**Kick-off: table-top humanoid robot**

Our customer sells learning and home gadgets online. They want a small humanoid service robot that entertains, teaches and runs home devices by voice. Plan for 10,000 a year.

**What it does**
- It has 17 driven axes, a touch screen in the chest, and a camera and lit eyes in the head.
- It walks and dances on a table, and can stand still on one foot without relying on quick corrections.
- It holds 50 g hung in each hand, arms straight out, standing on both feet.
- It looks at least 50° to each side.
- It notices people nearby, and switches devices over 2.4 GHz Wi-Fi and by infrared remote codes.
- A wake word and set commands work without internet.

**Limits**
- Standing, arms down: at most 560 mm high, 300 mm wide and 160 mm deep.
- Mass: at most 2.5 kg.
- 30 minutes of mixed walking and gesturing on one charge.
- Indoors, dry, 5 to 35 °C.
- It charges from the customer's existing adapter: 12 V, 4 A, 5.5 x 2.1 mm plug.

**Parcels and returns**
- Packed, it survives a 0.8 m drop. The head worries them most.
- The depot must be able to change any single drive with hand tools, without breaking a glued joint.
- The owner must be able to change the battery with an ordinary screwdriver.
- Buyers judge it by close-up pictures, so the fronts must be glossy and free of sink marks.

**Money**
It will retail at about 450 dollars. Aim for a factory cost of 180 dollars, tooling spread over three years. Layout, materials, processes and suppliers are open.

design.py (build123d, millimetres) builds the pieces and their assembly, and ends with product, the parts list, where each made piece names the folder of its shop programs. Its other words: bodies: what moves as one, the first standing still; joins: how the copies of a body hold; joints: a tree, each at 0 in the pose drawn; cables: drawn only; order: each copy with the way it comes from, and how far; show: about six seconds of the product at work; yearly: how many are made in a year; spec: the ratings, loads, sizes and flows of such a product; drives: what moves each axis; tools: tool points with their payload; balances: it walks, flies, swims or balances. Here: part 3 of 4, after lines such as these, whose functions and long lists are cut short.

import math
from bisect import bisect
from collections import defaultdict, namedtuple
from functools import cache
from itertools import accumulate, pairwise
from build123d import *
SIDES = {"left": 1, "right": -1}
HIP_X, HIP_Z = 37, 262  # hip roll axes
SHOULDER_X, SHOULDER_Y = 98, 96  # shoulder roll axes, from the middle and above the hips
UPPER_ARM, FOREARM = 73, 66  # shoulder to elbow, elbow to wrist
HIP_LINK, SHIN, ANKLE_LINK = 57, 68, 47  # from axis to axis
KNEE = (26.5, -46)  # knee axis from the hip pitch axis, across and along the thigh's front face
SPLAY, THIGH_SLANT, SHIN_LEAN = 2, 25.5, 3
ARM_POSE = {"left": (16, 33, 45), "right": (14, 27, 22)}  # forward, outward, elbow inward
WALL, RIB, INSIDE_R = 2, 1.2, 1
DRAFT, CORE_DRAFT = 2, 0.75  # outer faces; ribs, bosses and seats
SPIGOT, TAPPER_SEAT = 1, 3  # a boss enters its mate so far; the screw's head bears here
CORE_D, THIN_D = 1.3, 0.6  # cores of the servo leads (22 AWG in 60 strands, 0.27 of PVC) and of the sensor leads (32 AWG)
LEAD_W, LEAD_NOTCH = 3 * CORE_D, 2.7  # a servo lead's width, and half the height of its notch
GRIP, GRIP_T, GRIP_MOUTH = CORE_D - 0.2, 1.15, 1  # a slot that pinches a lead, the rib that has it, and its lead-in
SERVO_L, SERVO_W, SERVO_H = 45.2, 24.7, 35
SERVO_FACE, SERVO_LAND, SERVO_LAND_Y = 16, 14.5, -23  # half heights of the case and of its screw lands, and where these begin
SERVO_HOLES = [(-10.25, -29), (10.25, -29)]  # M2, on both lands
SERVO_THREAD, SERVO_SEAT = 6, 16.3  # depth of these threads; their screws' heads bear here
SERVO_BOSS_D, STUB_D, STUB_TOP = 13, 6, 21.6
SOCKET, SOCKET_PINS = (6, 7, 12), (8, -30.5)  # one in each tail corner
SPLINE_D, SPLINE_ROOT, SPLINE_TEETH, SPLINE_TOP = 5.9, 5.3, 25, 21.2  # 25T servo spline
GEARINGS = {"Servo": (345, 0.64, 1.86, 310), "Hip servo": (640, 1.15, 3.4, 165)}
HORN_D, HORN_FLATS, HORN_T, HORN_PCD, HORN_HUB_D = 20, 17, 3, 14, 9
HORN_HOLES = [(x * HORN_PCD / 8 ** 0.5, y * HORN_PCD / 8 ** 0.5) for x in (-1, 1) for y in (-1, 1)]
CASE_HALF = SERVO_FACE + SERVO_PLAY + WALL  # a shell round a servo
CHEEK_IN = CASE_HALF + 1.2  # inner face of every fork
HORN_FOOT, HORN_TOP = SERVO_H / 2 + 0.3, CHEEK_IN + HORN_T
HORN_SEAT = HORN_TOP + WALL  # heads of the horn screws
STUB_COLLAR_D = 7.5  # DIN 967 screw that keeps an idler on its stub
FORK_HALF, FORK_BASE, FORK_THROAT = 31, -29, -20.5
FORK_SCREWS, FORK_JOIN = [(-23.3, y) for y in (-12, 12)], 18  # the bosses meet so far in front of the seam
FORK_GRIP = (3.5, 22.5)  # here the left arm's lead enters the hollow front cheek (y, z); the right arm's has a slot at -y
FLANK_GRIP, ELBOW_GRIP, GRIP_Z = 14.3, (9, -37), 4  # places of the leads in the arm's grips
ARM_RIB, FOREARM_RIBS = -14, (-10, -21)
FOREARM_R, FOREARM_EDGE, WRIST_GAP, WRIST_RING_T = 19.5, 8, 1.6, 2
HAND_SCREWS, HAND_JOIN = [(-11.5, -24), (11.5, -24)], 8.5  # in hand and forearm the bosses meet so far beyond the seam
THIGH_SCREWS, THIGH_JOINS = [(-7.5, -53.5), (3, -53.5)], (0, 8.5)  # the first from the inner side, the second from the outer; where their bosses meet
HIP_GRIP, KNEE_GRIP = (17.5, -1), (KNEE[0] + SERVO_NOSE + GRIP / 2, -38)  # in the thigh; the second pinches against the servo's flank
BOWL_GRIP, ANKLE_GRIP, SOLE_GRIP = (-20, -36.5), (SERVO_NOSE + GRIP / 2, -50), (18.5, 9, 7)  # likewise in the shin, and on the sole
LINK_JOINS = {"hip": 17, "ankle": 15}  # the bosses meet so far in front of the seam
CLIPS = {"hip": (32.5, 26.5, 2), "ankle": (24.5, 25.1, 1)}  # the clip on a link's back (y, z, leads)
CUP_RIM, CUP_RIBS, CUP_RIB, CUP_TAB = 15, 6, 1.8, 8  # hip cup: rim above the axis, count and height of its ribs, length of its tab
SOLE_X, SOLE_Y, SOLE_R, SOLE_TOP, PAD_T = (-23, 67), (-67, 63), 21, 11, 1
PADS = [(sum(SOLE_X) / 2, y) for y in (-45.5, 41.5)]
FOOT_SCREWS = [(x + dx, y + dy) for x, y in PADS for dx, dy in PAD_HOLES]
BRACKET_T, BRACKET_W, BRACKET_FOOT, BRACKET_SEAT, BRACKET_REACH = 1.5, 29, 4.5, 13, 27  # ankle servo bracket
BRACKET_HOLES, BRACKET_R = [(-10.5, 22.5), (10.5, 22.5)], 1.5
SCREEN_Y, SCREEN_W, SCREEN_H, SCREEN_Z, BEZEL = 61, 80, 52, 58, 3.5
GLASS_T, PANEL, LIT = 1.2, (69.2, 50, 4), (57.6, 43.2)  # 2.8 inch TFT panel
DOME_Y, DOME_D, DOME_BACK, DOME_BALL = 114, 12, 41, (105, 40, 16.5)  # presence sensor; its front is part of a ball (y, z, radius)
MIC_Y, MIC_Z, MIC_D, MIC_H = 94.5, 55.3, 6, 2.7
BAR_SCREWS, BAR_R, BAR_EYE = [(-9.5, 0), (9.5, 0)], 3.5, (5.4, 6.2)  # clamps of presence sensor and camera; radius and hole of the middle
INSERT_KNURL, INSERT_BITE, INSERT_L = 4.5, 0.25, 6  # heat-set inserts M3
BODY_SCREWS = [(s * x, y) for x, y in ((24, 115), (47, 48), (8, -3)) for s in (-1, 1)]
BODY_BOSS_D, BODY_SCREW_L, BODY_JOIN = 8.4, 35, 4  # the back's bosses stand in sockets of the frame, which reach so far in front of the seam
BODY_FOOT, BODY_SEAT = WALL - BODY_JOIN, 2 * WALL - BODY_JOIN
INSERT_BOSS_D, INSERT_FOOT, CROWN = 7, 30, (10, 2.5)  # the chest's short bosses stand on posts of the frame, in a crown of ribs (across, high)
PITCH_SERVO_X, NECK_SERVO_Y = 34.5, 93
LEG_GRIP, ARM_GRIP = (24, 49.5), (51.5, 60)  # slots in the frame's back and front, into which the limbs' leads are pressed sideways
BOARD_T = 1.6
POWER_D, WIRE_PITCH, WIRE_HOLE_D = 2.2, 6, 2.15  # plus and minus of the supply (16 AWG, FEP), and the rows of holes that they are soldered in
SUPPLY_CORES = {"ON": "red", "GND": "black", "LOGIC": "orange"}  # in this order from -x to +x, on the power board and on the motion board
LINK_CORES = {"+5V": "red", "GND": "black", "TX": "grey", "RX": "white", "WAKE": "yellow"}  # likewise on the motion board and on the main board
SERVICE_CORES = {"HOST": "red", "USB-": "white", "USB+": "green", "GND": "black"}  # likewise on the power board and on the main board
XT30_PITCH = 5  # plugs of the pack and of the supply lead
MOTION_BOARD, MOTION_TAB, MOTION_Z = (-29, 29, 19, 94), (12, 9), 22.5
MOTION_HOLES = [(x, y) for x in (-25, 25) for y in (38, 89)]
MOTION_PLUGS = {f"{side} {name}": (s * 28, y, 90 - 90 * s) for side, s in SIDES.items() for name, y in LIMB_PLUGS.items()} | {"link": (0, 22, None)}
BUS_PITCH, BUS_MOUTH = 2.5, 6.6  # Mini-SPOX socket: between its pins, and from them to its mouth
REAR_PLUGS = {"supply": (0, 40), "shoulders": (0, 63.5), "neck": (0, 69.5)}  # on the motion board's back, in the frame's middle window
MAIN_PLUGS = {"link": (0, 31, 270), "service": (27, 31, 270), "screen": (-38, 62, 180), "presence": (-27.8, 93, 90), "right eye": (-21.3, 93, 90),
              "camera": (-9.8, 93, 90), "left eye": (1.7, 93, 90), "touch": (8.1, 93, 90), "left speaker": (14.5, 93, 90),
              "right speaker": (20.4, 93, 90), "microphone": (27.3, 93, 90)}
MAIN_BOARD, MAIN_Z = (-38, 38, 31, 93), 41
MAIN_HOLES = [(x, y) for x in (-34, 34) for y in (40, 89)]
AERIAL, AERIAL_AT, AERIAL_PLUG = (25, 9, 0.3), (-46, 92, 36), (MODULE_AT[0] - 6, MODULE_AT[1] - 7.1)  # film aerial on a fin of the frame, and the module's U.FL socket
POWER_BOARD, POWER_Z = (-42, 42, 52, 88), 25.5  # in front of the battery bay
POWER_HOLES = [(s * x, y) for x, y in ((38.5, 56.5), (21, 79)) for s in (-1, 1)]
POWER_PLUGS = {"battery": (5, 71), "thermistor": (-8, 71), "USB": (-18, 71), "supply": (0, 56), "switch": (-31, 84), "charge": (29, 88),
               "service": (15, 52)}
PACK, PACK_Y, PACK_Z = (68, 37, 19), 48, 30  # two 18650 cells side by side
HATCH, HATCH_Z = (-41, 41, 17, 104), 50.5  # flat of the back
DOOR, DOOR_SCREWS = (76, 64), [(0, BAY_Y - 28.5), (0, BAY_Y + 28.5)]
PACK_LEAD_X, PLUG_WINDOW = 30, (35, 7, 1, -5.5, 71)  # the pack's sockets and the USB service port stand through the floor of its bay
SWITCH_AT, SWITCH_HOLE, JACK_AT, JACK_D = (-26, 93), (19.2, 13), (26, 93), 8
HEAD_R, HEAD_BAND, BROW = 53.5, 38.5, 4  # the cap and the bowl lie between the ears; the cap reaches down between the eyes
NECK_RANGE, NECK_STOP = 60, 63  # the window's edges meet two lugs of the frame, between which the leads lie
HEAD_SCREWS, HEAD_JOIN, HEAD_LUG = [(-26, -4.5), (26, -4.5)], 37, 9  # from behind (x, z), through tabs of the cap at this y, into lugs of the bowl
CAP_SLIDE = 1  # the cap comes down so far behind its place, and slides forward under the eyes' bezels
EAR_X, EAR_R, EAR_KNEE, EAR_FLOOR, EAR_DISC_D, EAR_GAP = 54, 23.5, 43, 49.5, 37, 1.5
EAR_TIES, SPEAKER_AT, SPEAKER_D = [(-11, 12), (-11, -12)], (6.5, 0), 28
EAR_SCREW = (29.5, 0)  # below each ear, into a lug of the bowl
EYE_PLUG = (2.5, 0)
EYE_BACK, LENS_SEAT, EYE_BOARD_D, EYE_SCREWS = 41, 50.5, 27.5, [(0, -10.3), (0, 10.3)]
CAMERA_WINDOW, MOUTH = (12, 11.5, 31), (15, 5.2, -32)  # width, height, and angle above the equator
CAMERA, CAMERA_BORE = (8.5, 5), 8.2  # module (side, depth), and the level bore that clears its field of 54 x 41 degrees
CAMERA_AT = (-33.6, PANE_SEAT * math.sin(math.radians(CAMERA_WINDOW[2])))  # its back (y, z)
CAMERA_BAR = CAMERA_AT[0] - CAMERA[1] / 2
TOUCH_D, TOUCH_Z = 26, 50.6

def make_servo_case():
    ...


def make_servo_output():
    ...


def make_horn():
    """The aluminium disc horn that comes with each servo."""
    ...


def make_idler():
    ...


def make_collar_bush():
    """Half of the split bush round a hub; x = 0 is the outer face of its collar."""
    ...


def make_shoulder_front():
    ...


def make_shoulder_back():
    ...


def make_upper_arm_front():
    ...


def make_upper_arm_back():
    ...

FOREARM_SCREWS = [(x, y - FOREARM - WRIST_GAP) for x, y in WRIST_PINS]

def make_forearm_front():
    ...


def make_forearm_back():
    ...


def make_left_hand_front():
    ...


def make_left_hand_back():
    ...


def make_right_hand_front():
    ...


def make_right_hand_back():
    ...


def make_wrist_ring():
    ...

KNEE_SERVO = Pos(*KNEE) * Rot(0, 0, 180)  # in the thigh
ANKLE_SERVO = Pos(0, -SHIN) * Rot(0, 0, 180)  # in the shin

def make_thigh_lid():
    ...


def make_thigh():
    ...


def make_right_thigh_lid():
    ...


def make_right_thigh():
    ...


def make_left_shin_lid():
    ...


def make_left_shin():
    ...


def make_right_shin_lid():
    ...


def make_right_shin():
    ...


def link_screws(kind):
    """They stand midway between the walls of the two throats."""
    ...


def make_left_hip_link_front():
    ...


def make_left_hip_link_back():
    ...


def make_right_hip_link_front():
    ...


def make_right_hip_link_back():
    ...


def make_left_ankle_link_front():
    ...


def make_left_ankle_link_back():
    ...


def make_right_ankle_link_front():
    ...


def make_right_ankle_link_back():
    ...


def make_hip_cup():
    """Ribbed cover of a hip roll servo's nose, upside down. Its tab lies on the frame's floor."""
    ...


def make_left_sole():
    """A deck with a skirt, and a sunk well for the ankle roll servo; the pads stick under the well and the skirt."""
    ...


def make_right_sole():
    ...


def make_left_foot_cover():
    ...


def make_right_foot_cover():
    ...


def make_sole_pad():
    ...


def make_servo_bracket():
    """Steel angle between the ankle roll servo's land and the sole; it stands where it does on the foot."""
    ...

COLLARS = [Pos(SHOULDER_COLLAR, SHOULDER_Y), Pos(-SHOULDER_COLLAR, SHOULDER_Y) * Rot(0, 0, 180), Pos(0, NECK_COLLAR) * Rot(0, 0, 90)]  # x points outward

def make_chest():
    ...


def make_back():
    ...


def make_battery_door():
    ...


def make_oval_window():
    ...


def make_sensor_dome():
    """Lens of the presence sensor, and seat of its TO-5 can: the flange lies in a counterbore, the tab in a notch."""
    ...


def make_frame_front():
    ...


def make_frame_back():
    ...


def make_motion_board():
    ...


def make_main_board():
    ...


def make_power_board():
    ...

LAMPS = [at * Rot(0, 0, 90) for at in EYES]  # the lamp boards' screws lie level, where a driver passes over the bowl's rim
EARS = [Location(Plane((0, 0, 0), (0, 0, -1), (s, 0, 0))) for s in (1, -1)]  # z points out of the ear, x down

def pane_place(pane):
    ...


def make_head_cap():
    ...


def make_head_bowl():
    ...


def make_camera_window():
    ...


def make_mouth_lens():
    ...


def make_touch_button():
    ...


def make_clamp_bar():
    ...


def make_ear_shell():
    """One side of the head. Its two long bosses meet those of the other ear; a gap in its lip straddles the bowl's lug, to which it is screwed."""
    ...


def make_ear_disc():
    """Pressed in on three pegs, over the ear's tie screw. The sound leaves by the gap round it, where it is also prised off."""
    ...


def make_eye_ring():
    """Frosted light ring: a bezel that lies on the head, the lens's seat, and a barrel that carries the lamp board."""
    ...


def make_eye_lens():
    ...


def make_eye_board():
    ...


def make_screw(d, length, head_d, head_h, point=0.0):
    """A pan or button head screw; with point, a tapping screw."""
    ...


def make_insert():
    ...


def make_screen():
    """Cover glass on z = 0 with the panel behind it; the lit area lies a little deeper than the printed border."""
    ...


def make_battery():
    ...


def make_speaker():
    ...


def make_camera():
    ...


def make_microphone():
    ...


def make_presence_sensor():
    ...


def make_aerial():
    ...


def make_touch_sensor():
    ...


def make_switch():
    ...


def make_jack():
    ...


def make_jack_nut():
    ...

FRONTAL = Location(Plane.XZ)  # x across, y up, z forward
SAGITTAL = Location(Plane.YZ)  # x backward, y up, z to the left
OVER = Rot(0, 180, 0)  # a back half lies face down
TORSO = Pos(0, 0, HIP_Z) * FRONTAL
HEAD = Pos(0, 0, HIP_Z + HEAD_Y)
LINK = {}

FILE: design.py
for side, sign in SIDES.items():
    forward, outward, inward = ARM_POSE[side]
    shoulder = TORSO * Pos(sign * SHOULDER_X, SHOULDER_Y) * Rot(-forward, 0, 0)
    LINK[side, "shoulder"] = shoulder * Rot(0, 0, 90 - 90 * sign)
    LINK[side, "upper arm"] = shoulder * Rot(0, 0, sign * outward)
    LINK[side, "forearm"] = LINK[side, "upper arm"] * Pos(0, -UPPER_ARM) * Rot(0, 0, -sign * inward)
    LINK[side, "hand"] = LINK[side, "forearm"] * Pos(0, -FOREARM - WRIST_GAP)
    LINK[side, "hip"] = TORSO * Pos(sign * HIP_X, 0) * Rot(0, 0, sign * SPLAY) * Pos(0, -HIP_LINK)
    LINK[side, "thigh"] = LINK[side, "hip"] * FRONTAL.inverse() * SAGITTAL * Rot(0, 0, -THIGH_SLANT)
    LINK[side, "shin"] = LINK[side, "thigh"] * Pos(*KNEE) * Rot(0, 0, THIGH_SLANT + SHIN_LEAN)
    LINK[side, "ankle"] = LINK[side, "shin"] * Pos(0, -SHIN) * Rot(0, 0, -SHIN_LEAN) * SAGITTAL.inverse() * FRONTAL * Rot(0, 0, 180)
    ankle_roll = (LINK[side, "ankle"] * Pos(0, ANKLE_LINK)).position
    LINK[side, "foot"] = Pos(ankle_roll.X, ankle_roll.Y, 0)
ANKLE_Z = ankle_roll.Z


# ---------------------------------------------------------------- putting it together

PLACES, BODIES = defaultdict(list), defaultdict(list, torso=[])
SERVOS, JOINTS, DRIVES, JOINS = {}, [], [], []
FLIP, BEHIND = Rot(180, 0, 0), (0, 0, -1)


def toward(frame, x=0, y=0, z=1):
    return [round(v, 5) for v in (frame * Pos(x, y, z)).position - frame.position]


def spot(frame, *xyz):
    return [round(v, 3) for v in (frame * Pos(*xyz)).position]


def copy_of(piece, body, at):
    PLACES[piece].append(at)
    BODIES[body].append(name := f"{piece}-{len(PLACES[piece])}")
    return name


class Bench:
    """A list of assembly steps: the robot itself, or a group that is built aside."""

    def __init__(self, name):
        self.name, self.steps = name, []

    def put(self, names, way=None, travel=80, **more):
        self.steps.append({"put": names, **({"from": way, "travel": travel} if way else {}), **more})

    def fit(self, piece, body, at, way=(0, 0, 1), travel=80, to=None, join="glue"):
        """One piece, which comes from way in its own coordinates."""
        name = copy_of(piece, body, at)
        self.put([name], toward(at, *way) if self.steps else None, travel)
        if to:
            JOINS.append([name, to, join])
        return name

    def screws(self, piece, body, frame, points, seat):
        """Screws whose heads bear at the height seat of the frame, on the side away from its z = 0."""
        places = [frame * Pos(*point, seat) * (FLIP if seat < 0 else Location()) for point in points]
        self.put([copy_of(piece, body, at) for at in places], toward(places[0]), 70)

    def clamp(self, body, at):
        self.fit("Clamp bar", body, at, BEHIND)
        self.screws("Tapping screw", body, at, BAR_SCREWS, -WALL)

    def take(self, group, way=None, travel=150, **more):
        self.steps.append({"group": group.name, "steps": group.steps})
        self.put(["@" + group.name], way if len(self.steps) > 1 else None, travel, **more)


class Servo:
    """One driven axis: the case on one body, the output and its horn on the other."""

    def __init__(self, joint, case_body, case_at, horn_body, horn_at, kind="Servo"):
        self.joint, self.at, self.horn_body, self.horn_at = joint, case_at, horn_body, horn_at
        self.body, SERVOS[joint] = case_body, self
        self.unit = [copy_of(f"{kind} case", case_body, case_at), copy_of(f"{kind} output", horn_body, horn_at)]
        _, rated, stall, speed = GEARINGS[kind]
        DRIVES.append({"joint": joint, "by": self.unit, "rated": rated, "peak": stall, "speed": speed})

    def hinge(self, on, moves, axis, low, high, posed=0):
        JOINTS.append({"name": self.joint, "type": "hinge", "on": on, "moves": moves, "at": spot(self.at, 0, 0, 0), "axis": axis,
                       "range": [low - posed, high - posed]})

    def screw_down(self, bench, faces=(1, -1), seat=SERVO_SEAT):
        for face in faces:
            bench.screws("Screw M2x6", self.body, self.at, SERVO_HOLES, face * seat)

    def dress(self, bench, idler=True):
        bench.fit("Horn", self.horn_body, self.horn_at, travel=30)
        bench.screws("Horn screw", self.horn_body, self.horn_at, [(0, 0)], HORN_TOP)
        if idler:
            bench.fit("Idler", self.horn_body, self.horn_at * OVER, travel=30)
            bench.screws("Idler screw", self.body, self.at, [(0, 0)], -STUB_TOP)

    def screw_cheek(self, bench):
        bench.screws("Screw M2x5", self.horn_body, self.horn_at, HORN_HOLES, HORN_SEAT)


def build_arm(side, sign):
    fork, upper, fore, hand = (LINK[side, link] for link in ("shoulder", "upper arm", "forearm", "hand"))
    shoulder, upper_body, fore_body = (f"{side} {link}" for link in ("shoulder", "upper arm", "forearm"))
    forward, outward, inward = ARM_POSE[side]
    pitch = Servo(f"{side} shoulder pitch", "torso", TORSO * Pos(sign * PITCH_SERVO_X, SHOULDER_Y) * Rot(0, 90 * sign, 0), shoulder,
                  fork * Pos(PITCH_SERVO_X - SHOULDER_X, 0) * Rot(0, 90, 0))
    roll = Servo(f"{side} shoulder roll", upper_body, upper * OVER, shoulder, fork * OVER)
    elbow = Servo(f"{side} elbow", fore_body, fore * OVER, upper_body, upper * Pos(0, -UPPER_ARM) * OVER)
    pitch.hinge("torso", shoulder, [-1, 0, 0], -60, 150, forward)
    roll.hinge(shoulder, upper_body, toward(upper, z=sign), 0, 150, outward)
    elbow.hinge(upper_body, fore_body, toward(upper, z=-sign), -90, 90, inward)

    claw = Bench(f"{side} hand")
    claw.fit(f"{side.title()} hand back", fore_body, hand if sign > 0 else hand * OVER)
    claw.fit(f"{side.title()} hand front", fore_body, hand)
    claw.screws("Tapping screw", fore_body, hand * Pos(0, 0, -HAND_JOIN), HAND_SCREWS, TAPPER_SEAT)
    claw.fit("Wrist ring", fore_body, hand * Pos(0, (WRIST_GAP - WRIST_RING_T) / 2) * Rot(-90, 0, 0), travel=40)

    arm = Bench(f"{side} arm")
    arm.fit("Forearm back", fore_body, fore)
    arm.put(elbow.unit, toward(fore))
    elbow.screw_down(arm, [1])
    arm.take(claw, toward(fore))
    arm.fit("Forearm front", fore_body, fore)
    arm.screws("Tapping screw", fore_body, fore * Pos(0, 0, HAND_JOIN), FOREARM_SCREWS, -TAPPER_SEAT)
    elbow.dress(arm)
    arm.fit("Upper arm back", upper_body, upper, BEHIND)
    elbow.screw_cheek(arm)
    arm.put(roll.unit, toward(upper))
    arm.fit("Upper arm front", upper_body, upper)
    roll.screw_down(arm)
    roll.dress(arm)
    drive = Bench(f"{side} shoulder servo")
    drive.put(pitch.unit)
    pitch.dress(drive, idler=False)
    drive.fit("Shoulder back", shoulder, fork, (1, 0, 0), 30)
    pitch.screw_cheek(drive)
    arm.take(drive, toward(fork, z=-1))
    roll.screw_cheek(arm)
    arm.fit("Shoulder front", shoulder, fork)
    arm.screws("Tapping screw", shoulder, fork * Pos(0, 0, FORK_JOIN), FORK_SCREWS, -TAPPER_SEAT)
    return arm


def build_leg(side, sign):
    hip_at, thigh, shin, ankle_at, foot = (LINK[side, link] for link in ("hip", "thigh", "shin", "ankle", "foot"))
    hip_body, thigh_body, shin_body, ankle_body, foot_body = (f"{side} {link}" for link in ("hip", "thigh", "shin", "ankle", "foot"))
    inward = OVER if sign > 0 else Location()  # the horns of the pitch servos face the other leg
    hip_roll = Servo(f"{side} hip roll", "torso", TORSO * Pos(sign * HIP_X, 0) * FLIP, hip_body, hip_at * Pos(0, HIP_LINK) * OVER, "Hip servo")
    hip = Servo(f"{side} hip pitch", thigh_body, thigh * inward, hip_body, hip_at * Rot(0, -90 * sign, 0))
    knee = Servo(f"{side} knee", thigh_body, thigh * KNEE_SERVO * inward, shin_body, shin * inward)
    ankle = Servo(f"{side} ankle pitch", shin_body, shin * ANKLE_SERVO * inward, ankle_body, ankle_at * Rot(0, 90 * sign, 0))
    roll = Servo(f"{side} ankle roll", foot_body, foot * Pos(0, 0, ANKLE_Z) * FRONTAL * OVER, ankle_body, ankle_at * Pos(0, ANKLE_LINK) * OVER)
    hip_roll.hinge("torso", hip_body, [0, -sign, 0], -15, 45, SPLAY)
    hip.hinge(hip_body, thigh_body, toward(thigh, z=-1), -30, 80)
    knee.hinge(thigh_body, shin_body, toward(thigh), 0, 100)
    ankle.hinge(shin_body, ankle_body, toward(thigh, z=-1), -45, 45)
    roll.hinge(ankle_body, foot_body, [0, sign, 0], -20, 20, SPLAY)

    leg = Bench(f"{side} leg")
    half = "Thigh" if sign > 0 else "Right thigh"
    leg.fit(half, thigh_body, thigh)
    leg.put(hip.unit, toward(thigh, z=sign))
    leg.put(knee.unit, toward(thigh, z=sign))
    leg.fit(f"{half} lid", thigh_body, thigh, (0, 0, sign))
    for at, beyond, way in zip(THIGH_SCREWS, THIGH_JOINS, (-sign, sign)):
        leg.screws("Tapping screw", thigh_body, thigh * Pos(0, 0, -way * beyond), [at], way * TAPPER_SEAT)
    for servo in (hip, knee):
        servo.screw_down(leg)
        servo.dress(leg)
    leg.fit(f"{side.title()} shin", shin_body, shin, (0, 0, -sign))
    knee.screw_cheek(leg)
    leg.put(ankle.unit, toward(shin, z=sign))
    leg.fit(f"{side.title()} shin lid", shin_body, shin, (0, 0, sign))
    ankle.screw_down(leg)
    ankle.dress(leg)

    mounted = Bench(f"{side} foot servo")
    mounted.put(roll.unit)
    for face, turn in ((1, 0), (-1, 180)):
        mounted.fit("Servo bracket", foot_body, foot * Rot(0, 0, turn), (0, 1, 0), 30)
        roll.screw_down(mounted, [face], SERVO_LAND + BRACKET_T)
    sole = Bench(f"{side} foot")
    sole_name = sole.fit(f"{side.title()} sole", foot_body, foot)
    sole.take(mounted, [0, 0, 1])
    sole.screws("Tapping screw", foot_body, foot, [(x, s * y) for x, y in BRACKET_HOLES for s in (-1, 1)], BRACKET_SEAT + BRACKET_T)
    roll.dress(sole)

    nose = Bench(f"{side} hip servo")
    nose.put(hip_roll.unit)
    nose.fit("Hip cup", "torso", Pos(sign * HIP_X, 0, HIP_Z + CUP_RIM) * Rot(0, 0, 90 - 90 * sign) * OVER, travel=40)
    hip_roll.dress(nose)

    for kind, body, at, group, rolling, pitching in (("ankle", ankle_body, ankle_at, sole, roll, ankle), ("hip", hip_body, hip_at, nose, hip_roll, hip)):
        leg.fit(f"{side.title()} {kind} link back", body, at, BEHIND)
        leg.take(group, toward(at))
        rolling.screw_cheek(leg)
        leg.fit(f"{side.title()} {kind} link front", body, at)
        leg.screws("Tapping screw", body, at * Pos(0, 0, LINK_JOINS[kind]), link_screws(kind), -TAPPER_SEAT)
        pitching.screw_cheek(leg)

    leg.put([copy_of(f"{side.title()} foot cover", foot_body, foot * Pos(0, 0, SOLE_TOP))], path=[[0, 0, 4], [sign * 100, 0, 0]])
    leg.screws("Tapping screw", foot_body, foot * Pos(0, 0, SOLE_TOP), [(sign * x, y) for x, y in FOOT_SCREWS], -TAPPER_SEAT)
    for x, y in PADS:
        leg.fit("Sole pad", foot_body, foot * Pos(sign * x, y), BEHIND, 20, sole_name)
    return leg, hip_roll


def build_head(robot, neck):
    """The head opens as it is closed, with no glued joint in the way: ear discs, ears, cap, and then the screws of the neck horn."""
    face = Bench("face")
    bowl = face.fit("Head bowl", "head", HEAD)
    face.fit("Mouth lens", "head", HEAD * pane_place(MOUTH), travel=20, to=bowl)
    for side, at in zip(SIDES, LAMPS):
        eye, at = Bench(f"{side} eye"), HEAD * at
        ring = eye.fit("Eye ring", "head", at)
        eye.fit("Eye lens", "head", at, travel=20, to=ring)
        eye.fit("Eye board", "head", at * Pos(0, 0, EYE_BACK - BOARD_T), BEHIND, 20)
        eye.screws("Tapping screw", "head", at * Pos(0, 0, EYE_BACK), EYE_SCREWS, -BOARD_T)
        face.take(eye, toward(at), 40)
        JOINS.append([ring, bowl, "glue"])
    robot.take(face, [0, 0, 1])
    neck.screw_cheek(robot)
    top = Bench("head cap")
    cap = top.fit("Head cap", "head", HEAD)
    top.fit("Camera window", "head", HEAD * pane_place(CAMERA_WINDOW), travel=20, to=cap)
    button = top.fit("Touch button", "head", HEAD, travel=20, to=cap)
    top.fit("Touch sensor", "head", HEAD * Pos(0, 0, TOUCH_Z), BEHIND, to=button)
    top.fit("Camera", "head", HEAD * Pos(0, *CAMERA_AT) * Rot(90, 0, 0), (0, -1, 0))
    top.clamp("head", HEAD * Pos(0, CAMERA_BAR, CAMERA_AT[1] - CAMERA[0] / 2))
    robot.take(top, path=[[0, CAP_SLIDE, 0], [0, 0, 80]])
    robot.screws("Tapping screw", "head", HEAD * FRONTAL, HEAD_SCREWS, -HEAD_JOIN - WALL)
    shells = []
    for side, at in zip(SIDES, EARS):
        ear, at = Bench(f"{side} ear"), HEAD * at
        shells.append(ear.fit("Ear shell", "head", at))
        ear.fit("Speaker", "head", at * Pos(*SPEAKER_AT, EAR_FLOOR - WALL), BEHIND, to=shells[-1])
        robot.take(ear, toward(at), 90)
    for at in EARS:
        robot.screws("Tapping screw", "head", HEAD * at, EAR_TIES[:1], TAPPER_SEAT)
        robot.screws("Tapping screw", "head", HEAD * at, [EAR_SCREW], HEAD_BAND + WALL)
    for shell, at in zip(shells, EARS):
        robot.fit("Ear disc", "head", HEAD * at, travel=20, to=shell, join="press")


def build_robot():
    robot = Bench("robot")
    robot.fit("Frame back", "torso", TORSO)
    neck_at = TORSO * Pos(0, NECK_SERVO_Y) * Rot(-90, 0, 0) * Rot(0, 0, 180)
    neck = Servo("neck", "torso", neck_at, "head", neck_at)
    neck.hinge("torso", "head", [0, 0, 1], -NECK_RANGE, NECK_RANGE)
    robot.put(neck.unit, toward(TORSO))
    hips = []
    for side, sign in SIDES.items():
        leg, hip = build_leg(side, sign)
        robot.take(leg, toward(TORSO), 200)
        hip.screw_down(robot, [1])
        hips.append(hip)
    for side, sign in SIDES.items():
        robot.take(build_arm(side, sign), toward(TORSO), 200)
    frame = robot.fit("Frame front", "torso", TORSO)
    for hip in hips:
        hip.screw_down(robot, [-1])
    neck.dress(robot, idler=False)
    for board, holes, z in (("Motion board", MOTION_HOLES, MOTION_Z), ("Main board", MAIN_HOLES, MAIN_Z)):
        robot.fit(board, "torso", TORSO * Pos(0, 0, z))
        robot.screws("Tapping screw", "torso", TORSO, holes, z + BOARD_T)
    x, y, z = AERIAL_AT
    fin = TORSO * Pos(x, y, CASE_HALF - 0.5) * Rot(0, 0, 180) * Rot(0, -CORE_DRAFT, 0) * Pos(0, 0, z - CASE_HALF + 0.5) * SAGITTAL
    robot.fit("Aerial", "torso", fin, travel=10, to=frame)
    build_head(robot, neck)

    front = Bench("chest")
    chest = front.fit("Chest", "torso", TORSO)
    for at in BODY_SCREWS:
        front.fit("Insert", "torso", TORSO * Pos(*at, INSERT_FOOT) * FLIP, travel=30, to=chest, join="press")  # set hot, so that the boss melts into its knurl
    front.fit("Screen", "torso", TORSO * Pos(0, SCREEN_Y, SCREEN_Z - GLASS_T), travel=20, to=chest)
    front.fit("Oval window", "torso", TORSO, travel=20, to=chest)
    front.fit("Sensor dome", "torso", TORSO * Pos(0, DOME_Y), BEHIND)
    front.fit("Presence sensor", "torso", TORSO * Pos(0, DOME_Y, DOME_BACK), BEHIND)
    front.clamp("torso", TORSO * Pos(0, DOME_Y, DOME_BACK))
    front.fit("Microphone", "torso", TORSO * Pos(0, MIC_Y, MIC_Z - MIC_H), BEHIND, to=chest)
    rear = Bench("back")
    back = rear.fit("Back", "torso", TORSO)
    rear.fit("Power switch", "torso", TORSO * Pos(*SWITCH_AT, -HATCH_Z) * OVER, travel=30, to=back, join="snap")
    rear.fit("Charging socket", "torso", TORSO * Pos(*JACK_AT, -HATCH_Z) * OVER, travel=30)
    rear.fit("Socket nut", "torso", TORSO * Pos(*JACK_AT, WALL - HATCH_Z))
    rear.fit("Power board", "torso", TORSO * Pos(0, 0, -POWER_Z))
    rear.screws("Tapping screw", "torso", TORSO * Pos(0, 0, -POWER_Z), POWER_HOLES, BOARD_T)
    for shell, name, turn in ((front, chest, Location()), (rear, back, FLIP)):
        for at in COLLARS:
            shell.fit("Collar bush", "torso", TORSO * at * turn, BEHIND, 30, name, "press")
        robot.take(shell, toward(TORSO * turn))
    robot.screws("Body screw", "torso", TORSO * Pos(0, 0, -BODY_FOOT), BODY_SCREWS, BODY_FOOT - BODY_SEAT)
    robot.fit("Battery", "torso", TORSO * Pos(0, PACK_Y, -PACK_Z) * OVER)
    robot.fit("Battery door", "torso", TORSO * Pos(0, 0, -HATCH_Z) * OVER)
    robot.screws("Tapping screw", "torso", TORSO, DOOR_SCREWS, -HATCH_Z - WALL)
    return robot.steps


ORDER = build_robot()


# ---------------------------------------------------------------- leads

# The way of each lead, as points in the frames of the links that it passes. Where something holds or guides it, its heading and the axis of its row of cores follow.
# Each loop lies between two grips and gives its joint the whole range; others let pack, back, chest and head cap be lifted off while plugged in. For the left side
PLATE = CASE_HALF - WALL / 2  # middle of the frame's plates
HIP_CLIP, ANKLE_CLIP = ((y, -z - GRIP / 2 + 0.1) for y, z, _ in CLIPS.values())
WAYS = {
    "hip roll": [("torso", (36.5, 47.5, 23.2), (38.7, 48.1, 15.2), (35.6, 45, 7.2), (31.3, 38.3, 2.3))],
    "knee": [("torso", (34.2, 56.8, 24.1), (35.6, 54.5, 16.7), (30.9, 51.5, 6.2), (24.5, 49.4, -3.1),
              (LEG_GRIP[0] - LEAD_W / 2, LEG_GRIP[1], -PLATE, "-z", "x"), (21.8, 44.8, -23.4), (23.3, 33, -24.5), (29.8, 19.8, -28.6), (34, 2, -32.8)),
             ("hip", (-2, 42.2, -28.9), (-LEAD_W / 2, *HIP_CLIP, "-y", "x"), (-2, 24.7, -29.1), (-2, 16.3, -39.1)),
             ("thigh", (41.9, 24.4, -1.9), (37.4, 14.5, -2.2), (26, 12.1, -2.1), (18.9, 7.5, -2.2), (*HIP_GRIP, -LEAD_W / 2, "-y", "z"), (21.1, -6.5, -2.4),
              (29.2, -8.3, -2.9), (33.5, -11.9, -1.6))],
    "hip pitch": [("thigh", (14.1, -18.9, 0), (KNEE[0] / 2, -23, 0, "-y", "z"), (11.9, -32.9, 0), (5, -39.1, 0), (-2.9, -39.2, 0), (-7.3, -35.3, 0))],
    "ankle pitch": [("torso", (34.8, 66.5, 25.5), (37.6, 61.5, 21.7), (37.4, 57.6, 14.2), (34.7, 54.8, 4.2), (28.6, 50.6, -6.2),
                     (LEG_GRIP[0] + LEAD_W / 2, LEG_GRIP[1], -PLATE, "-z", "x"), (25.9, 45.1, -23.6), (27.1, 33.7, -24.4), (34, 20.7, -28.8),
                     (37.9, 2.1, -32.6)),
                    ("hip", (2, 42.2, -29), (LEAD_W / 2, *HIP_CLIP, "-y", "x"), (2, 24.7, -29.1), (2.1, 16.3, -39.1)),
                    ("thigh", (41.9, 24.4, 2), (37.4, 14.5, 1.9), (26, 12.1, 1.9), (19, 7.5, 2.2), (*HIP_GRIP, LEAD_W / 2, "-y", "z"), (21.1, -7, 2.7),
                     (30.4, -9.2, 2.8), (37.5, -14, 1.5), (39.6, -19.5, 4.2), (*KNEE_GRIP, 0, "-y", "z"), (40.5, -47.3, 1.6), (43.4, -58.6, 0.1)),
                    ("shin", (5.5, -22.3, 0.6), (-4.7, -25.3, 0.4), (-16.8, -23.8, 0.5), (-25.4, -24.8, 0.7), (-28.3, -29.2, 0.1), (-26.3, -34.2, -0.4),
                     (*BOWL_GRIP, 0, "x", "z"))],
    "ankle roll": [("shin", (12.9, -41.5, 0.1), (*ANKLE_GRIP, 0, "-y", "z"), (13.9, -58.3, 1), (16.6, -66.2, 0.2), (29.3, -66.6, -0.1), (35, -70, 0.6),
                    (34.4, -77.9, 0.2)),
                   ("ankle", (0, 16.2, -27.2), (0, *ANKLE_CLIP, "y", "x"), (-0.3, 29.5, -27.4), (0.4, 44.9, -27.8)),
                   ("foot", (1.3, 30.4, 25.2), (9.1, 32.3, 18.2), (18.1, 27.7, 13.2), (20, 17.8, 9.5), (*SOLE_GRIP, "-y", "z"), (15.1, 2.4, 8.1))],
    "shoulder roll": [("torso", (37.6, 78.6, 28.5), (49.6, 71.1, 34.2), (48.5, 61.8, 30.7), (*ARM_GRIP, PLATE, "-z", "x"), (56.4, 55.7, 7.7),
                       (56.4, 49.5, -3.4), (56.1, 50.2, -11.4), (56.4, 59.5, -15.4), (54, 67.3, -12.2), (54.4, 73.3, -4.8)),
                      ("shoulder", (-42.8, -16.2, -3.2), (-39.8, -11.6, 0), (-33.3, -7, 1.8), (-27.9, -5.8, 5), (-23.1, -6.8, 13), (-24.7, -6.5, 18.9),
                       (-25.9, -3.5, 21.8), (-24.8, 1.5, 22.6), (FORK_THROAT - GRIP_T / 2, *FORK_GRIP, "x", "z"), (-15.6, 2.2, 21.9), (-12.6, -9.4, 21.5),
                       (-8.3, -16.4, 21.6), (0.3, -19.4, 21.1, "x", "z"), (4, -17.2, 21.6), (4, -12.9, 22.2), (0.2, -10.5, 22.5, "-x", "z"), (-9.2, -9.3, 21.1),
                       (-12.4, -0.6, 23.5), (-12.2, 5.5, 22.5)),
                      ("upper arm", (-3.9, 12, 19.9), (-0.5, 12.8, 17.5), (6.8, 12.7, 7.1), (11.8, 8.2, 5.4), (13.5, 2.5, 2.4),
                       (FLANK_GRIP, ARM_RIB, GRIP_Z, "-y", "z"), (13.7, -25.1, 2.3))],
    "elbow": [("upper arm", (-ELBOW_GRIP[0], ELBOW_GRIP[1], -GRIP_Z, "-y", "z"), (-8.2, -44, -10.3), (-2.6, -42.1, -20.2), (6.1, -40.4, -21),
               (10.3, -39.8, -14.4), (9, -40.4, -6.3), (8, -42.5, -2.7), (7.1, -46.2, -0.3)),
              ("forearm", (-5.2, 18.2, 0.2), (-0.6, 13.9, 0.4), (7.7, 12.5, 2), (14.1, 5.9, 2.2), (FLANK_GRIP, FOREARM_RIBS[0], -GRIP_Z, "-y", "z"),
               (FLANK_GRIP, FOREARM_RIBS[1], -GRIP_Z, "-y", "z"), (12.6, -27.2, -2.5))],
    "neck": [("torso", (-3.4, 68.4, 2.7), (-7.1, 67.8, -7.7), (-8.3, 69.6, -17.2), (-12.5, 75.1, -21.4), (-15.1, 81.7, -23.3), (-13.5, 89, -26.8))],
    "left shoulder pitch": [("torso", (3.4, 62.2, 4.9), (11.6, 59.9, 2.1), (21.7, 59.1, 4.1), (29.5, 61.5, 6.8))],
    "right shoulder pitch": [("torso", (29.6, 60.7, -6.8), (16.9, 60.8, -3), (0, 63.5, -1.5), (-16.9, 60.8, -3), (-29.6, 60.7, -6.8))],
    "battery": [("torso", (11.3, 71.3, -46.2), (17.1, 71.4, -47.6), (24.2, 70.9, -45.1))],
    "thermistor": [("torso", (-10, 71.5, -40), (-16, 72, -42), (-27, 71, -42))],
    "supply": [("torso", (0.3, 36.8, 15.3), (0.7, 30.9, 10.8), (0.7, 20.9, 6), (0, 14.1, -4, "-z", "x"), (-0.6, 19.9, -14), (-0.3, 31.9, -11.4), (0, 37.4, 4.5),
                (-0.1, 46, 10.4), (-0.2, 55.1, 6.1))],
    "switch": [("torso", (-27.7, 85.8, -32))],
    "charge": [("torso", (28.4, 95.6, -24.8), (27.1, 96.4, -31.5))],
    "service": [("torso", (11.4, 41.7, -22.5), (-6.5, 29.1, -23), (-10.1, 14.1, -24), (0, 7.1, -24), (9.1, 15.4, -24), (9.8, 30.3, -22.5), (9.7, 38.1, -15.3),
                 (9.7, 38.5, 0.1), (9.2, 38.2, 15.5), (10.6, 31.5, 20.7), (15.6, 19.7, 20.6), (21.2, 14.2, 27.5), (25.1, 17.7, 37.8), (26.6, 23.7, 42.8))],
    "link": [("torso", (0, 22.5, 38.1), (0, 24.9, 42.2))],
    "aerial": [("torso", (-28, 68, 46), (-43.2, 70.3, 46), (-50.6, 74.1, 41.1), (-51.7, 82.7, 37.3))],
    "screen": [("torso", (-42.6, 62, 46.9), (-37.7, 62, 49.4), (-25.8, 62, 48), (14.3, 62, 47.3), (23.9, 62, 45.9), (27.5, 62, 49.4), (23.5, 62, 52.2),
                (14.4, 61.9, 51.4), (-21.3, 61.1, 50.9))],
    "microphone": [("torso", (28.1, 98.9, 48.3), (29.9, 93.2, 52.7), (31.3, 84.4, 51.1), (28.9, 75, 49.4), (16.8, 69.4, 49.4), (-14.5, 67.7, 49.5),
                    (-25.6, 73.7, 49.7), (-14.8, 79.5, 49.5), (10.2, 75.9, 49.7), (18.9, 82.1, 49.4), (12.4, 87.1, 48.6), (6.4, 89.1, 49.2), (2.5, 91.7, 50.7))],
    "presence": [("torso", (-27, 100.9, 46), (-22.5, 105.5, 51.5), (-7.6, 102.3, 52.2), (23.7, 100, 54.1), (41.1, 102.3, 47.7), (27.8, 108.6, 43.7),
                  (11.3, 104.9, 46.1), (3.7, 104.2, 34.9), (-1, 113.9, 30))],
    "right speaker to the neck": [("torso", (18.8, 99.4, 38.9), (10, 101, 30), (-0.9, 106.9, 24.7), (-2.5, 115.4, 23.4))],
    "right eye to the neck": [("torso", (-17.9, 101.3, 40.9), (-8.1, 109.9, 32.1), (-2.6, 116.5, 25.2))],
    "camera to the neck": [("torso", (-8.9, 101.4, 41.1), (-4.1, 109.3, 32.4), (-0.9, 116.4, 25.2))],
    "left eye to the neck": [("torso", (0.4, 100.6, 39.9), (-0.2, 108.3, 30.1), (0.8, 117.1, 24.2))],
    "touch to the neck": [("torso", (7.3, 100.5, 39.8), (4.5, 108, 31.3), (2.2, 117, 25.4))],
    "left speaker to the neck": [("torso", (13.4, 100.4, 40), (7.8, 108, 31.2), (3.6, 116.4, 25))],
    "through the neck": [("torso", (0, 119, 18.5, "-z", "y"), (0, 120.6, 11, None, "y"), (0, 124.5, 6), (0, 130.5, 2.3), (0, 138, 0.5, "y", "z"))],
    "speaker": [("head", (6.7, 4.7, -31.8), (13.7, 19.7, -21.6), (24.2, 17.6, -8.3), (33.5, 6.2, -6.1))],
    "eye": [("head", (3.7, -0.3, -33.1), (10.7, 3.6, -19.1), (13.2, -3.5, -4.4), (13.5, -18.4, -0.3))],
    "camera": [("head", (0, 4, -34.6), (0, 19, -24.1), (0, 32.1, -5.1), (0, 23.8, 19), (0, -2.9, 27), (0, -21.5, 27.2))],
    "touch": [("head", (4.8, 2.1, -34.7), (16.9, 12.8, -27.4), (14, 33.9, -10.2), (-7, 38.1, 8), (-13.7, 21.8, 26.1), (1.2, 5.6, 38.4))],
}
MIRRORS = {"shoulder": (1, -1, 1), "thigh": (1, 1, -1), "shin": (1, 1, -1)}  # from the left link to the right one
# The servos behind each socket of the motion board: a lead goes to the first, and a jumper from its other socket to the second
CHAINS = {"hip": ["hip roll"], "thigh": ["knee", "hip pitch"], "ankle": ["ankle pitch", "ankle roll"], "arm": ["shoulder roll", "elbow"]}
# The head's leads lie still in a notch of the frame, side by side, and rise on the neck's axis, where they only twist
LANES = {"right speaker": -2.1, "right eye": -1.5, "camera": -0.3, "left eye": 0.9, "touch": 1.5, "left speaker": 2.1}
CAMERA_LEAD_D, AERIAL_LEAD_D, FLEX_T = 1.8, 1.13, 0.3
PAIR, TRIO, BUS = ("red", "black"), ("red", "grey", "black"), ("black", "red", "grey")
AXES = {sign + name: axis.direction * way for name, axis in zip("xyz", (Axis.X, Axis.Y, Axis.Z)) for sign, way in (("", 1), ("-", -1))}
Station = namedtuple("Station", "body at heading row", defaults=(None, None))


def on(body, frame, *points, flip=(1, 1, 1)):
    def placed(vector):
        return (frame * Pos(*(v * f for v, f in zip(vector, flip)))).position

    return [Station(body, placed(point[:3]), *(axis and placed(AXES[axis]) - frame.position for axis in point[3:])) for point in points]

def along(name, side="left", shift=0):
    stations = []
    for link, *points in WAYS[name]:
        body, frame = (link, {"torso": TORSO, "head": HEAD}[link]) if link in ("torso", "head") else (f"{side} {link}", LINK[side, link])
        stations += on(body, frame * Pos(shift, 0), *points, flip=MIRRORS.get(link, (-1, 1, 1)) if side == "right" else (1, 1, 1))
    return stations


def plug(place, board_z, height=1.5, depth=4):
    """Out of a socket that lies on the front of a board; the row of cores starts at its pin 1."""
    x, y, facing = place
    return on("torso", TORSO * Pos(x, y, board_z + BOARD_T) * Rot(0, 0, facing), *[(reach, 0, height, "x", "y") for reach in (-depth, 1.5)])


def upright(place, z, length, row):
    """Out of a socket that stands on a board."""
    return on("torso", TORSO, *[(*place[:2], z + reach, "z" if length > 0 else "-z", row) for reach in (0, length)])


def backward(stations):
    return [station._replace(heading=station.heading and -station.heading) for station in stations[::-1]]


def socket(joint, near):
    """The socket of a servo that lies nearer to a lead's next station."""
    servo, (x, y) = SERVOS[joint], SOCKET_PINS
    return [min(on(servo.body, servo.at, *[(s * x, y, 0, None, "z") for s in (-1, 1)]), key=lambda station: (station.at - near.at).length)]


def laid(stations, period=180):
    """Each station with its heading and row. Between the rows that are given the lead twists evenly; with a period of 360 its cores keep their order there."""
    steps = [(b.at - a.at).normalized() for a, b in pairwise(stations)]
    headings = [station.heading or (a + b).normalized() for station, a, b in zip(stations, steps[:1] + steps, steps + steps[-1:])]
    rows = list(accumulate(headings[1:], lambda row, heading: (row - heading * row.dot(heading)).normalized(), initial=Plane((0, 0, 0), z_dir=headings[0]).x_dir))
    twists = []
    for k, station in enumerate(stations):
        if station.row:
            angle = math.degrees(math.atan2(rows[k].cross(station.row).dot(headings[k]), rows[k].dot(station.row)))
            last, count = twists[-1] if twists else angle, k + 1 - len(twists)
            twists += [last + math.remainder(angle - last, period) * (n + 1) / count for n in range(count)]
    twists += twists[-1:] * (len(stations) - len(twists))
    return [Station(*station[:2], heading, row.rotate(Axis((0, 0, 0), heading), twist)) for station, heading, row, twist in zip(stations, headings, rows, twists)]


def lead(d, colours, stations, pitches=None, period=180):
    """Cores that lie side by side, or at the pitches of the lead's two ends. They end in their sockets, without the plugs"""
    way, (first, last), cores = laid(stations, period), pitches or (d, d), []
    for k, colour in enumerate(colours):
        offsets = [(k - (len(colours) - 1) / 2) * (first + (last - first) * n / (len(way) - 1)) for n in range(len(way))]
        through = [[body, [round(v, 2) for v in at + row * offset], [round(v, 3) for v in heading]] for (body, at, heading, row), offset in zip(way, offsets)]
        cores.append({"d": d, "finish": f"{colour} plastic", "through": through})
    return cores


def servo_leads(start, *links):
    """From a socket of the motion board to one servo after the other; links: (joint, way)."""
    cores = []
    for k, (joint, way) in enumerate(links):
        cores += lead(CORE_D, BUS, (socket(links[k - 1][0], way[0]) if k else start) + way + socket(joint, way[-1]))
    return cores


def bus_leads():
    neck, shoulders = (upright(REAR_PLUGS[name], MOTION_Z, -10, "-x") for name in ("neck", "shoulders"))
    cores = servo_leads(neck, ("neck", along("neck")))
    cores += servo_leads(shoulders, *[(f"{side} shoulder pitch", along(f"{side} shoulder pitch")) for side in SIDES])
    for side in SIDES:
        for name, joints in CHAINS.items():
            cores += servo_leads(plug(MOTION_PLUGS[f"{side} {name}"], MOTION_Z, 2.2, BUS_MOUTH), *[(f"{side} {joint}", along(joint, side)) for joint in joints])
    return cores


def power_leads():
    face = BOARD_T - POWER_Z
    cells, thermistor = (on("torso", TORSO, (x, PACK_Y + PACK[1] / 2 - 0.5, -PACK_Z - PACK[2] / 2)) for x in (PACK_LEAD_X, -PACK_LEAD_X))
    switch, jack = (on("torso", TORSO * Pos(*at, -HATCH_Z), lugs) for at, lugs in ((SWITCH_AT, (0, -2.2, 15.5, None, "x")), (JACK_AT, (0, 0, 13))))
    supply = on("torso", TORSO, (*REAR_PLUGS["supply"], MOTION_Z, "-z", "x")) + along("supply") + backward(upright(POWER_PLUGS["supply"], face, 15, "x"))
    cores = lead(POWER_D, PAIR, upright(POWER_PLUGS["battery"], -POWER_Z, -10.5, "x") + along("battery") + cells, (XT30_PITCH, POWER_D))
    cores += lead(THIN_D, ("white", "white"), upright(POWER_PLUGS["thermistor"], -POWER_Z, -10, "x") + along("thermistor") + thermistor)
    cores += lead(CORE_D, ("orange", "orange"), on("torso", TORSO, (*POWER_PLUGS["switch"], -POWER_Z, "-z", "x")) + along("switch") + switch, (WIRE_PITCH, 7))
    plus, minus, logic = lead(POWER_D, SUPPLY_CORES.values(), supply, (WIRE_PITCH, XT30_PITCH), 360)
    cores += [plus, minus, logic | {"d": CORE_D}]  # 22 AWG, the thickest core that a JST PH contact takes
    return cores + lead(CORE_D, PAIR, plug((*POWER_PLUGS["charge"], 90), -POWER_Z, 2.2, BUS_MOUTH) + along("charge") + jack, (BUS_PITCH, BUS_PITCH))


def chest_leads():
    main = {name: plug(place, MAIN_Z) for name, place in MAIN_PLUGS.items()}
    panel = on("torso", TORSO, (1 - PANEL[0] / 2, SCREEN_Y, SCREEN_Z - GLASS_T - PANEL[2]))
    link = upright(MOTION_PLUGS["link"], MOTION_Z + BOARD_T, 9, "x") + along("link") + backward(main["link"])
    service = plug((*POWER_PLUGS["service"], 270), -POWER_Z) + along("service") + backward(main["service"])
    cores = lead(CORE_D, LINK_CORES.values(), link, (2, 2), 360) + lead(THIN_D, SERVICE_CORES.values(), service, period=360)
    cores += lead(FLEX_T, ["orange"], main["screen"] + along("screen") + panel)
    cores += lead(THIN_D, (*TRIO, "yellow"), main["microphone"] + along("microphone") + on("torso", TORSO, (0, MIC_Y, MIC_Z - MIC_H)))
    cores += lead(THIN_D, TRIO, main["presence"] + along("presence") + on("torso", TORSO, (0, DOME_Y, DOME_BACK)))
    coaxial = on("torso", TORSO, (*AERIAL_PLUG, MAIN_Z + BOARD_T + 2.6, "-x", "z"))
    return cores + lead(AERIAL_LEAD_D, ["grey"], coaxial + along("aerial") + on("torso", TORSO, AERIAL_AT))


def head_leads():
    ends = {"camera": along("camera") + on("head", HEAD, (0, *CAMERA_AT)), "touch": along("touch") + on("head", HEAD, (5, 0, TOUCH_Z - 1))}
    for side, eye, ear in zip(SIDES, LAMPS, EARS):
        ends[f"{side} eye"] = along("eye", side) + on("head", HEAD * eye * Pos(*EYE_PLUG, EYE_BACK - BOARD_T), (0, 0, -7), (0, 0, 0))
        ends[f"{side} speaker"] = along("speaker", side) + on("head", HEAD * ear, (*SPEAKER_AT, EAR_FLOOR - WALL - 5))
    cores = []
    for name, lane in LANES.items():
        d, colours = {"camera": (CAMERA_LEAD_D, ["black"]), "touch": (THIN_D, TRIO)}.get(name, (THIN_D, PAIR))
        cores += lead(d, colours, plug(MAIN_PLUGS[name], MAIN_Z) + along(f"{name} to the neck") + along("through the neck", shift=lane) + ends[name])
    return cores


def copies(name, piece):
    return [at * piece for at in PLACES[name]]


if __name__ == "__main__":
    assembly = Compound(children=[
        *copies("Frame back", make_frame_back()),  # Frame back
        *copies("Horn", make_horn()),  # Horn
        *copies("Idler", make_idler()),  # Idler
        *copies("Collar bush", make_collar_bush()),  # Collar bush
        *copies("Shoulder front", make_shoulder_front()),  # Shoulder front
        *copies("Shoulder back", make_shoulder_back()),  # Shoulder back
        *copies("Upper arm front", make_upper_arm_front()),  # Upper arm front
        *copies("Upper arm back", make_upper_arm_back()),  # Upper arm back
        *copies("Forearm front", make_forearm_front()),  # Forearm front
        *copies("Forearm back", make_forearm_back()),  # Forearm back
        *copies("Left hand front", make_left_hand_front()),  # Left hand front
        *copies("Left hand back", make_left_hand_back()),  # Left hand back
        *copies("Right hand front", make_right_hand_front()),  # Right hand front
        *copies("Right hand back", make_right_hand_back()),  # Right hand back
        *copies("Thigh lid", make_thigh_lid()),  # Thigh lid
        *copies("Thigh", make_thigh()),  # Thigh
        *copies("Right thigh lid", make_right_thigh_lid()),  # Right thigh lid
        *copies("Right thigh", make_right_thigh()),  # Right thigh
        *copies("Left shin lid", make_left_shin_lid()),  # Left shin lid
        *copies("Left shin", make_left_shin()),  # Left shin
        *copies("Right shin lid", make_right_shin_lid()),  # Right shin lid
        *copies("Right shin", make_right_shin()),  # Right shin
        *copies("Left hip link front", make_left_hip_link_front()),  # Left hip link front
        *copies("Left hip link back", make_left_hip_link_back()),  # Left hip link back
        *copies("Right hip link front", make_right_hip_link_front()),  # Right hip link front
        *copies("Right hip link back", make_right_hip_link_back()),  # Right hip link back
        *copies("Left ankle link front", make_left_ankle_link_front()),  # Left ankle link front
        *copies("Left ankle link back", make_left_ankle_link_back()),  # Left ankle link back
        *copies("Right ankle link front", make_right_ankle_link_front()),  # Right ankle link front
        *copies("Right ankle link back", make_right_ankle_link_back()),  # Right ankle link back
        *copies("Hip cup", make_hip_cup()),  # Hip cup
        *copies("Left sole", make_left_sole()),  # Left sole
        *copies("Right sole", make_right_sole()),  # Right sole
        *copies("Left foot cover", make_left_foot_cover()),  # Left foot cover
        *copies("Right foot cover", make_right_foot_cover()),  # Right foot cover
        *copies("Chest", make_chest()),  # Chest
        *copies("Back", make_back()),  # Back
        *copies("Battery door", make_battery_door()),  # Battery door
        *copies("Oval window", make_oval_window()),  # Oval window
        *copies("Sensor dome", make_sensor_dome()),  # Sensor dome
        *copies("Frame front", make_frame_front()),  # Frame front
        *copies("Head cap", make_head_cap()),  # Head cap
        *copies("Head bowl", make_head_bowl()),  # Head bowl
        *copies("Touch button", make_touch_button()),  # Touch button
        *copies("Clamp bar", make_clamp_bar()),  # Clamp bar
        *copies("Ear shell", make_ear_shell()),  # Ear shell
        *copies("Ear disc", make_ear_disc()),  # Ear disc
        *copies("Eye ring", make_eye_ring()),  # Eye ring
        *copies("Eye lens", make_eye_lens()),  # Eye lens
        *copies("Wrist ring", make_wrist_ring()),  # Wrist ring
        *copies("Camera window", make_camera_window()),  # Camera window
        *copies("Mouth lens", make_mouth_lens()),  # Mouth lens
        *copies("Servo bracket", make_servo_bracket()),  # Servo bracket
        *copies("Sole pad", make_sole_pad()),  # Sole pad
        *copies("Motion board", make_motion_board()),  # Motion board
        *copies("Main board", make_main_board()),  # Main board
        *copies("Power board", make_power_board()),  # Power board
        *copies("Eye board", make_eye_board()),  # Eye board
        *copies("Servo case", make_servo_case()),  # Servo case
        *copies("Servo output", make_servo_output()),  # Servo output
        *copies("Hip servo case", make_servo_case()),  # Hip servo case
        *copies("Hip servo output", make_servo_output()),  # Hip servo output
        *copies("Screw M2x5", make_screw(2, 5, 4, 1.6)),  # Screw M2x5
        *copies("Screw M2x6", make_screw(2, 6, 4, 1.6)),  # Screw M2x6
        *copies("Horn screw", make_screw(3, 5, 5.7, 1.65)),  # Horn screw
        *copies("Idler screw", make_screw(3, 5, STUB_COLLAR_D, 2.35)),  # Idler screw
        *copies("Tapping screw", make_screw(2.2, 9.5, 4.2, 1.8, 1.8)),  # Tapping screw
        *copies("Body screw", make_screw(3, BODY_SCREW_L, 5.6, 2.4)),  # Body screw
        *copies("Insert", make_insert()),  # Insert
        *copies("Screen", make_screen()),  # Screen
        *copies("Battery", make_battery()),  # Battery
        *copies("Speaker", make_speaker()),  # Speaker
        *copies("Camera", make_camera()),  # Camera
        *copies("Microphone", make_microphone()),  # Microphone
        *copies("Presence sensor", make_presence_sensor()),  # Presence sensor
        *copies("Touch sensor", make_touch_sensor()),  # Touch sensor
        *copies("Aerial", make_aerial()),  # Aerial
        *copies("Power switch", make_switch()),  # Power switch
        *copies("Charging socket", make_jack()),  # Charging socket
        *copies("Socket nut", make_jack_nut()),  # Socket nut
    ])

WHITE, RED, SMOKED, FROSTED = "white plastic", "#b3141e plastic", "#15161a plastic", "#b4b6c2 plastic"


def made(folder, material, finish, **more):
    return {"folder": folder, "material": material, "finish": finish, **more}


def tapped(d, pitch, start, end):
    return {"male": False, "d": d, "pitch": pitch, "from": list(start), "to": list(end)}


def servo_pieces(kind):
    ratio, _, stall, _ = GEARINGS[kind]
    name = f"serial bus servo {SERVO_L} x {SERVO_W} x {SERVO_H}, 7.4 V, 2.5 A stall, {stall} N m, metal gears {ratio}:1, potentiometer, 25T spline"
    lands = [tapped(2, 0.4, (*at, s * SERVO_LAND), (*at, s * (SERVO_LAND - SERVO_THREAD))) for at in SERVO_HOLES for s in (-1, 1)]
    return {f"{kind} case": {"bought": name, "material": "PA6-GF30", "finish": "black plastic", "grams": 48,
                             "threads": lands + [tapped(3, 0.5, (0, 0, -STUB_TOP), (0, 0, SERVO_THREAD - STUB_TOP))]},
            f"{kind} output": {"bought": name, "material": "steel", "finish": "steel", "grams": 4,
                               "threads": [tapped(3, 0.5, (0, 0, SPLINE_TOP), (0, 0, SPLINE_TOP - SERVO_THREAD))]}}


def arm_at(side, pitch, roll, elbow):
    return {f"{side} shoulder pitch": pitch, f"{side} shoulder roll": roll, f"{side} elbow": elbow}


def leg_at(side, hip, knee):
    """The sole stays level."""
    return {f"{side} hip pitch": hip, f"{side} knee": knee, f"{side} ankle pitch": knee - hip}


def lean_on(foot, angle=13):
    """The weight comes over one ankle. That knee gives by what the legs' splay takes from the other's height, so both soles stay on the floor."""
    return {f"{side} {joint} roll": -angle if side == foot else angle for side in SIDES for joint in ("hip", "ankle")} | leg_at(foot, 16, 29)


product = {
    "name": "Table-top service humanoid, 17 axes",
    "yearly": 10000,
    "pieces": {
        "Idler": made("idler", "acetal (POM)", "black plastic"),
        "Collar bush": made("collar_bush", "acetal (POM)", WHITE),
        "Shoulder front": made("shoulder_front", "PC-ABS", RED),
        "Shoulder back": made("shoulder_back", "PC-ABS", RED),
        "Upper arm front": made("upper_arm_front", "ABS", WHITE),
        "Upper arm back": made("upper_arm_back", "ABS", WHITE),
        "Forearm front": made("forearm_front", "ABS", WHITE),
        "Forearm back": made("forearm_back", "ABS", WHITE),
        "Left hand front": made("left_hand_front", "ABS", WHITE),
        "Left hand back": made("left_hand_back", "ABS", WHITE),
        "Right hand front": made("right_hand_front", "ABS", WHITE),
        "Right hand back": made("right_hand_back", "ABS", WHITE),
        "Thigh lid": made("thigh_lid", "ABS", WHITE),
        "Thigh": made("thigh", "ABS", WHITE),
        "Right thigh lid": made("right_thigh_lid", "ABS", WHITE),
        "Right thigh": made("right_thigh", "ABS", WHITE),
        "Left shin lid": made("left_shin_lid", "PC-ABS", RED),
        "Left shin": made("left_shin", "PC-ABS", RED),
        "Right shin lid": made("right_shin_lid", "PC-ABS", RED),
        "Right shin": made("right_shin", "PC-ABS", RED),
        "Left hip link front": made("left_hip_link_front", "PC-ABS", RED),
        "Left hip link back": made("left_hip_link_back", "PC-ABS", RED),
        "Right hip link front": made("right_hip_link_front", "PC-ABS", RED),
        "Right hip link back": made("right_hip_link_back", "PC-ABS", RED),
        "Left ankle link front": made("left_ankle_link_front", "PC-ABS", RED),
        "Left ankle link back": made("left_ankle_link_back", "PC-ABS", RED),
        "Right ankle link front": made("right_ankle_link_front", "PC-ABS", RED),
        "Right ankle link back": made("right_ankle_link_back", "PC-ABS", RED),
        "Hip cup": made("hip_cup", "ABS", RED),
        "Left sole": made("left_sole", "ABS", RED),
        "Right sole": made("right_sole", "ABS", RED),
        "Left foot cover": made("left_foot_cover", "ABS", WHITE),
        "Right foot cover": made("right_foot_cover", "ABS", WHITE),
        "Chest": made("chest", "ABS", WHITE),
        "Back": made("back", "ABS", WHITE),
        "Battery door": made("battery_door", "ABS", WHITE),
        "Oval window": made("oval_window", "PC", SMOKED),
        "Sensor dome": made("sensor_dome", "HDPE", FROSTED),
        "Frame front": made("frame_front", "PA6-GF30", "black plastic"),
        "Frame back": made("frame_back", "PA6-GF30", "black plastic"),
        "Head cap": made("head_cap", "ABS", RED),
        "Head bowl": made("head_bowl", "ABS", WHITE),
        "Touch button": made("touch_button", "PC", SMOKED),
        "Clamp bar": made("clamp_bar", "ABS", "black plastic"),
        "Ear shell": made("ear_shell", "ABS", WHITE),
        "Ear disc": made("ear_disc", "ABS", WHITE),
        "Eye ring": made("eye_ring", "PC", FROSTED),
        "Eye lens": made("eye_lens", "PC", SMOKED),
        "Wrist ring": made("wrist_ring", "rubber EPDM", "black rubber"),
        "Camera window": made("camera_window", "PC", SMOKED),
        "Mouth lens": made("mouth_lens", "PC", SMOKED),
        "Servo bracket": made("servo_bracket", "galvanised steel DX51D", "zinc steel"),
        "Sole pad": made("sole_pad", "rubber NR", "black rubber"),
        "Motion board": made("motion_board", "FR4", "green"),
        "Main board": made("main_board", "FR4", "green"),
        "Power board": made("power_board", "FR4", "green"),
        "Eye board": made("eye_board", "FR4", "green"),
        **servo_pieces("Servo"),
        **servo_pieces("Hip servo"),
        "Horn": {"bought": f"disc horn for a 25T spline, {HORN_D} across, four M2 on a circle of {HORN_PCD}", "material": "aluminium 6061-T6", "finish": "aluminium",
                 "grams": 2.2, "threads": [tapped(2, 0.4, (*at, HORN_TOP), (*at, CHEEK_IN)) for at in HORN_HOLES]},
        # The machine screws of servos and horns are bought with a thread-locking patch, which their standard names leave out
        "Screw M2x5": {"bought": "ISO7045 M2x5"},
        "Screw M2x6": {"bought": "ISO7045 M2x6"},
        "Horn screw": {"bought": "ISO7380 M3x5"},
        "Idler screw": {"bought": "pan head screw with collar, DIN 967 M3x5", "material": "zinc steel", "finish": "zinc steel", "grams": 0.7,
                        "threads": [{"male": True, "d": 3, "pitch": 0.5, "from": [0, 0, 0], "to": [0, 0, -5]}]},
        "Tapping screw": {"bought": "TAPPING 2.2x9.5"},
        "Body screw": {"bought": f"ISO7045 M3x{BODY_SCREW_L}"},
        "Insert": {"bought": f"INSERT M3x{INSERT_L}"},
        "Screen": {"bought": f"2.8 inch TFT touch screen 320 x 240, cover glass {GLASS_T} thick with the anti-shatter film on its face, SPI, 5 V 0.4 W",
                   "material": "glass", "finish": "#23282e plastic", "grams": 32},
        "Battery": {"bought": "lithium-ion battery pack 2S 18650, high-drain cells, 7.4 V 2.6 Ah, 35 A, with protection, balancer and thermistor",
                    "material": "cells in shrink sleeve", "finish": "blue plastic", "grams": 102},
        "Speaker": {"bought": "mylar voice speaker, 28 across and 5 deep, 8 ohm 2 W", "material": "zinc steel", "finish": "black", "grams": 5.5},
        "Camera": {"bought": "camera module 8.5 x 8.5, 5 megapixel, parallel output on a round lead of sixteen cores, 3.3 V 0.2 W",
                   "material": "plastic", "finish": "black plastic", "grams": 1},
        "Microphone": {"bought": "voice microphone, 6 across, digital output, 3.3 V, with lead and plug", "material": "aluminium", "finish": "aluminium", "grams": 0.25},
        "Presence sensor": {"bought": "pyroelectric infrared sensor TO-5, digital output, 3.3 V", "material": "steel", "finish": "steel", "grams": 0.8},
        "Touch sensor": {"bought": "capacitive touch sensor module 14.5 x 11, 3.3 V", "material": "glass epoxy board", "finish": "green", "grams": 0.5},
        "Aerial": {"bought": "self-adhesive film antenna 25 x 9, 2.4 GHz, with 1.13 coaxial lead and U.FL plug", "material": "polyimide film",
                   "finish": "black plastic", "grams": 0.4},
        "Power switch": {"bought": "rocker switch 21 x 15, 1-pole, 6 A at 12 V", "material": "PA6", "finish": "black plastic", "grams": 4},
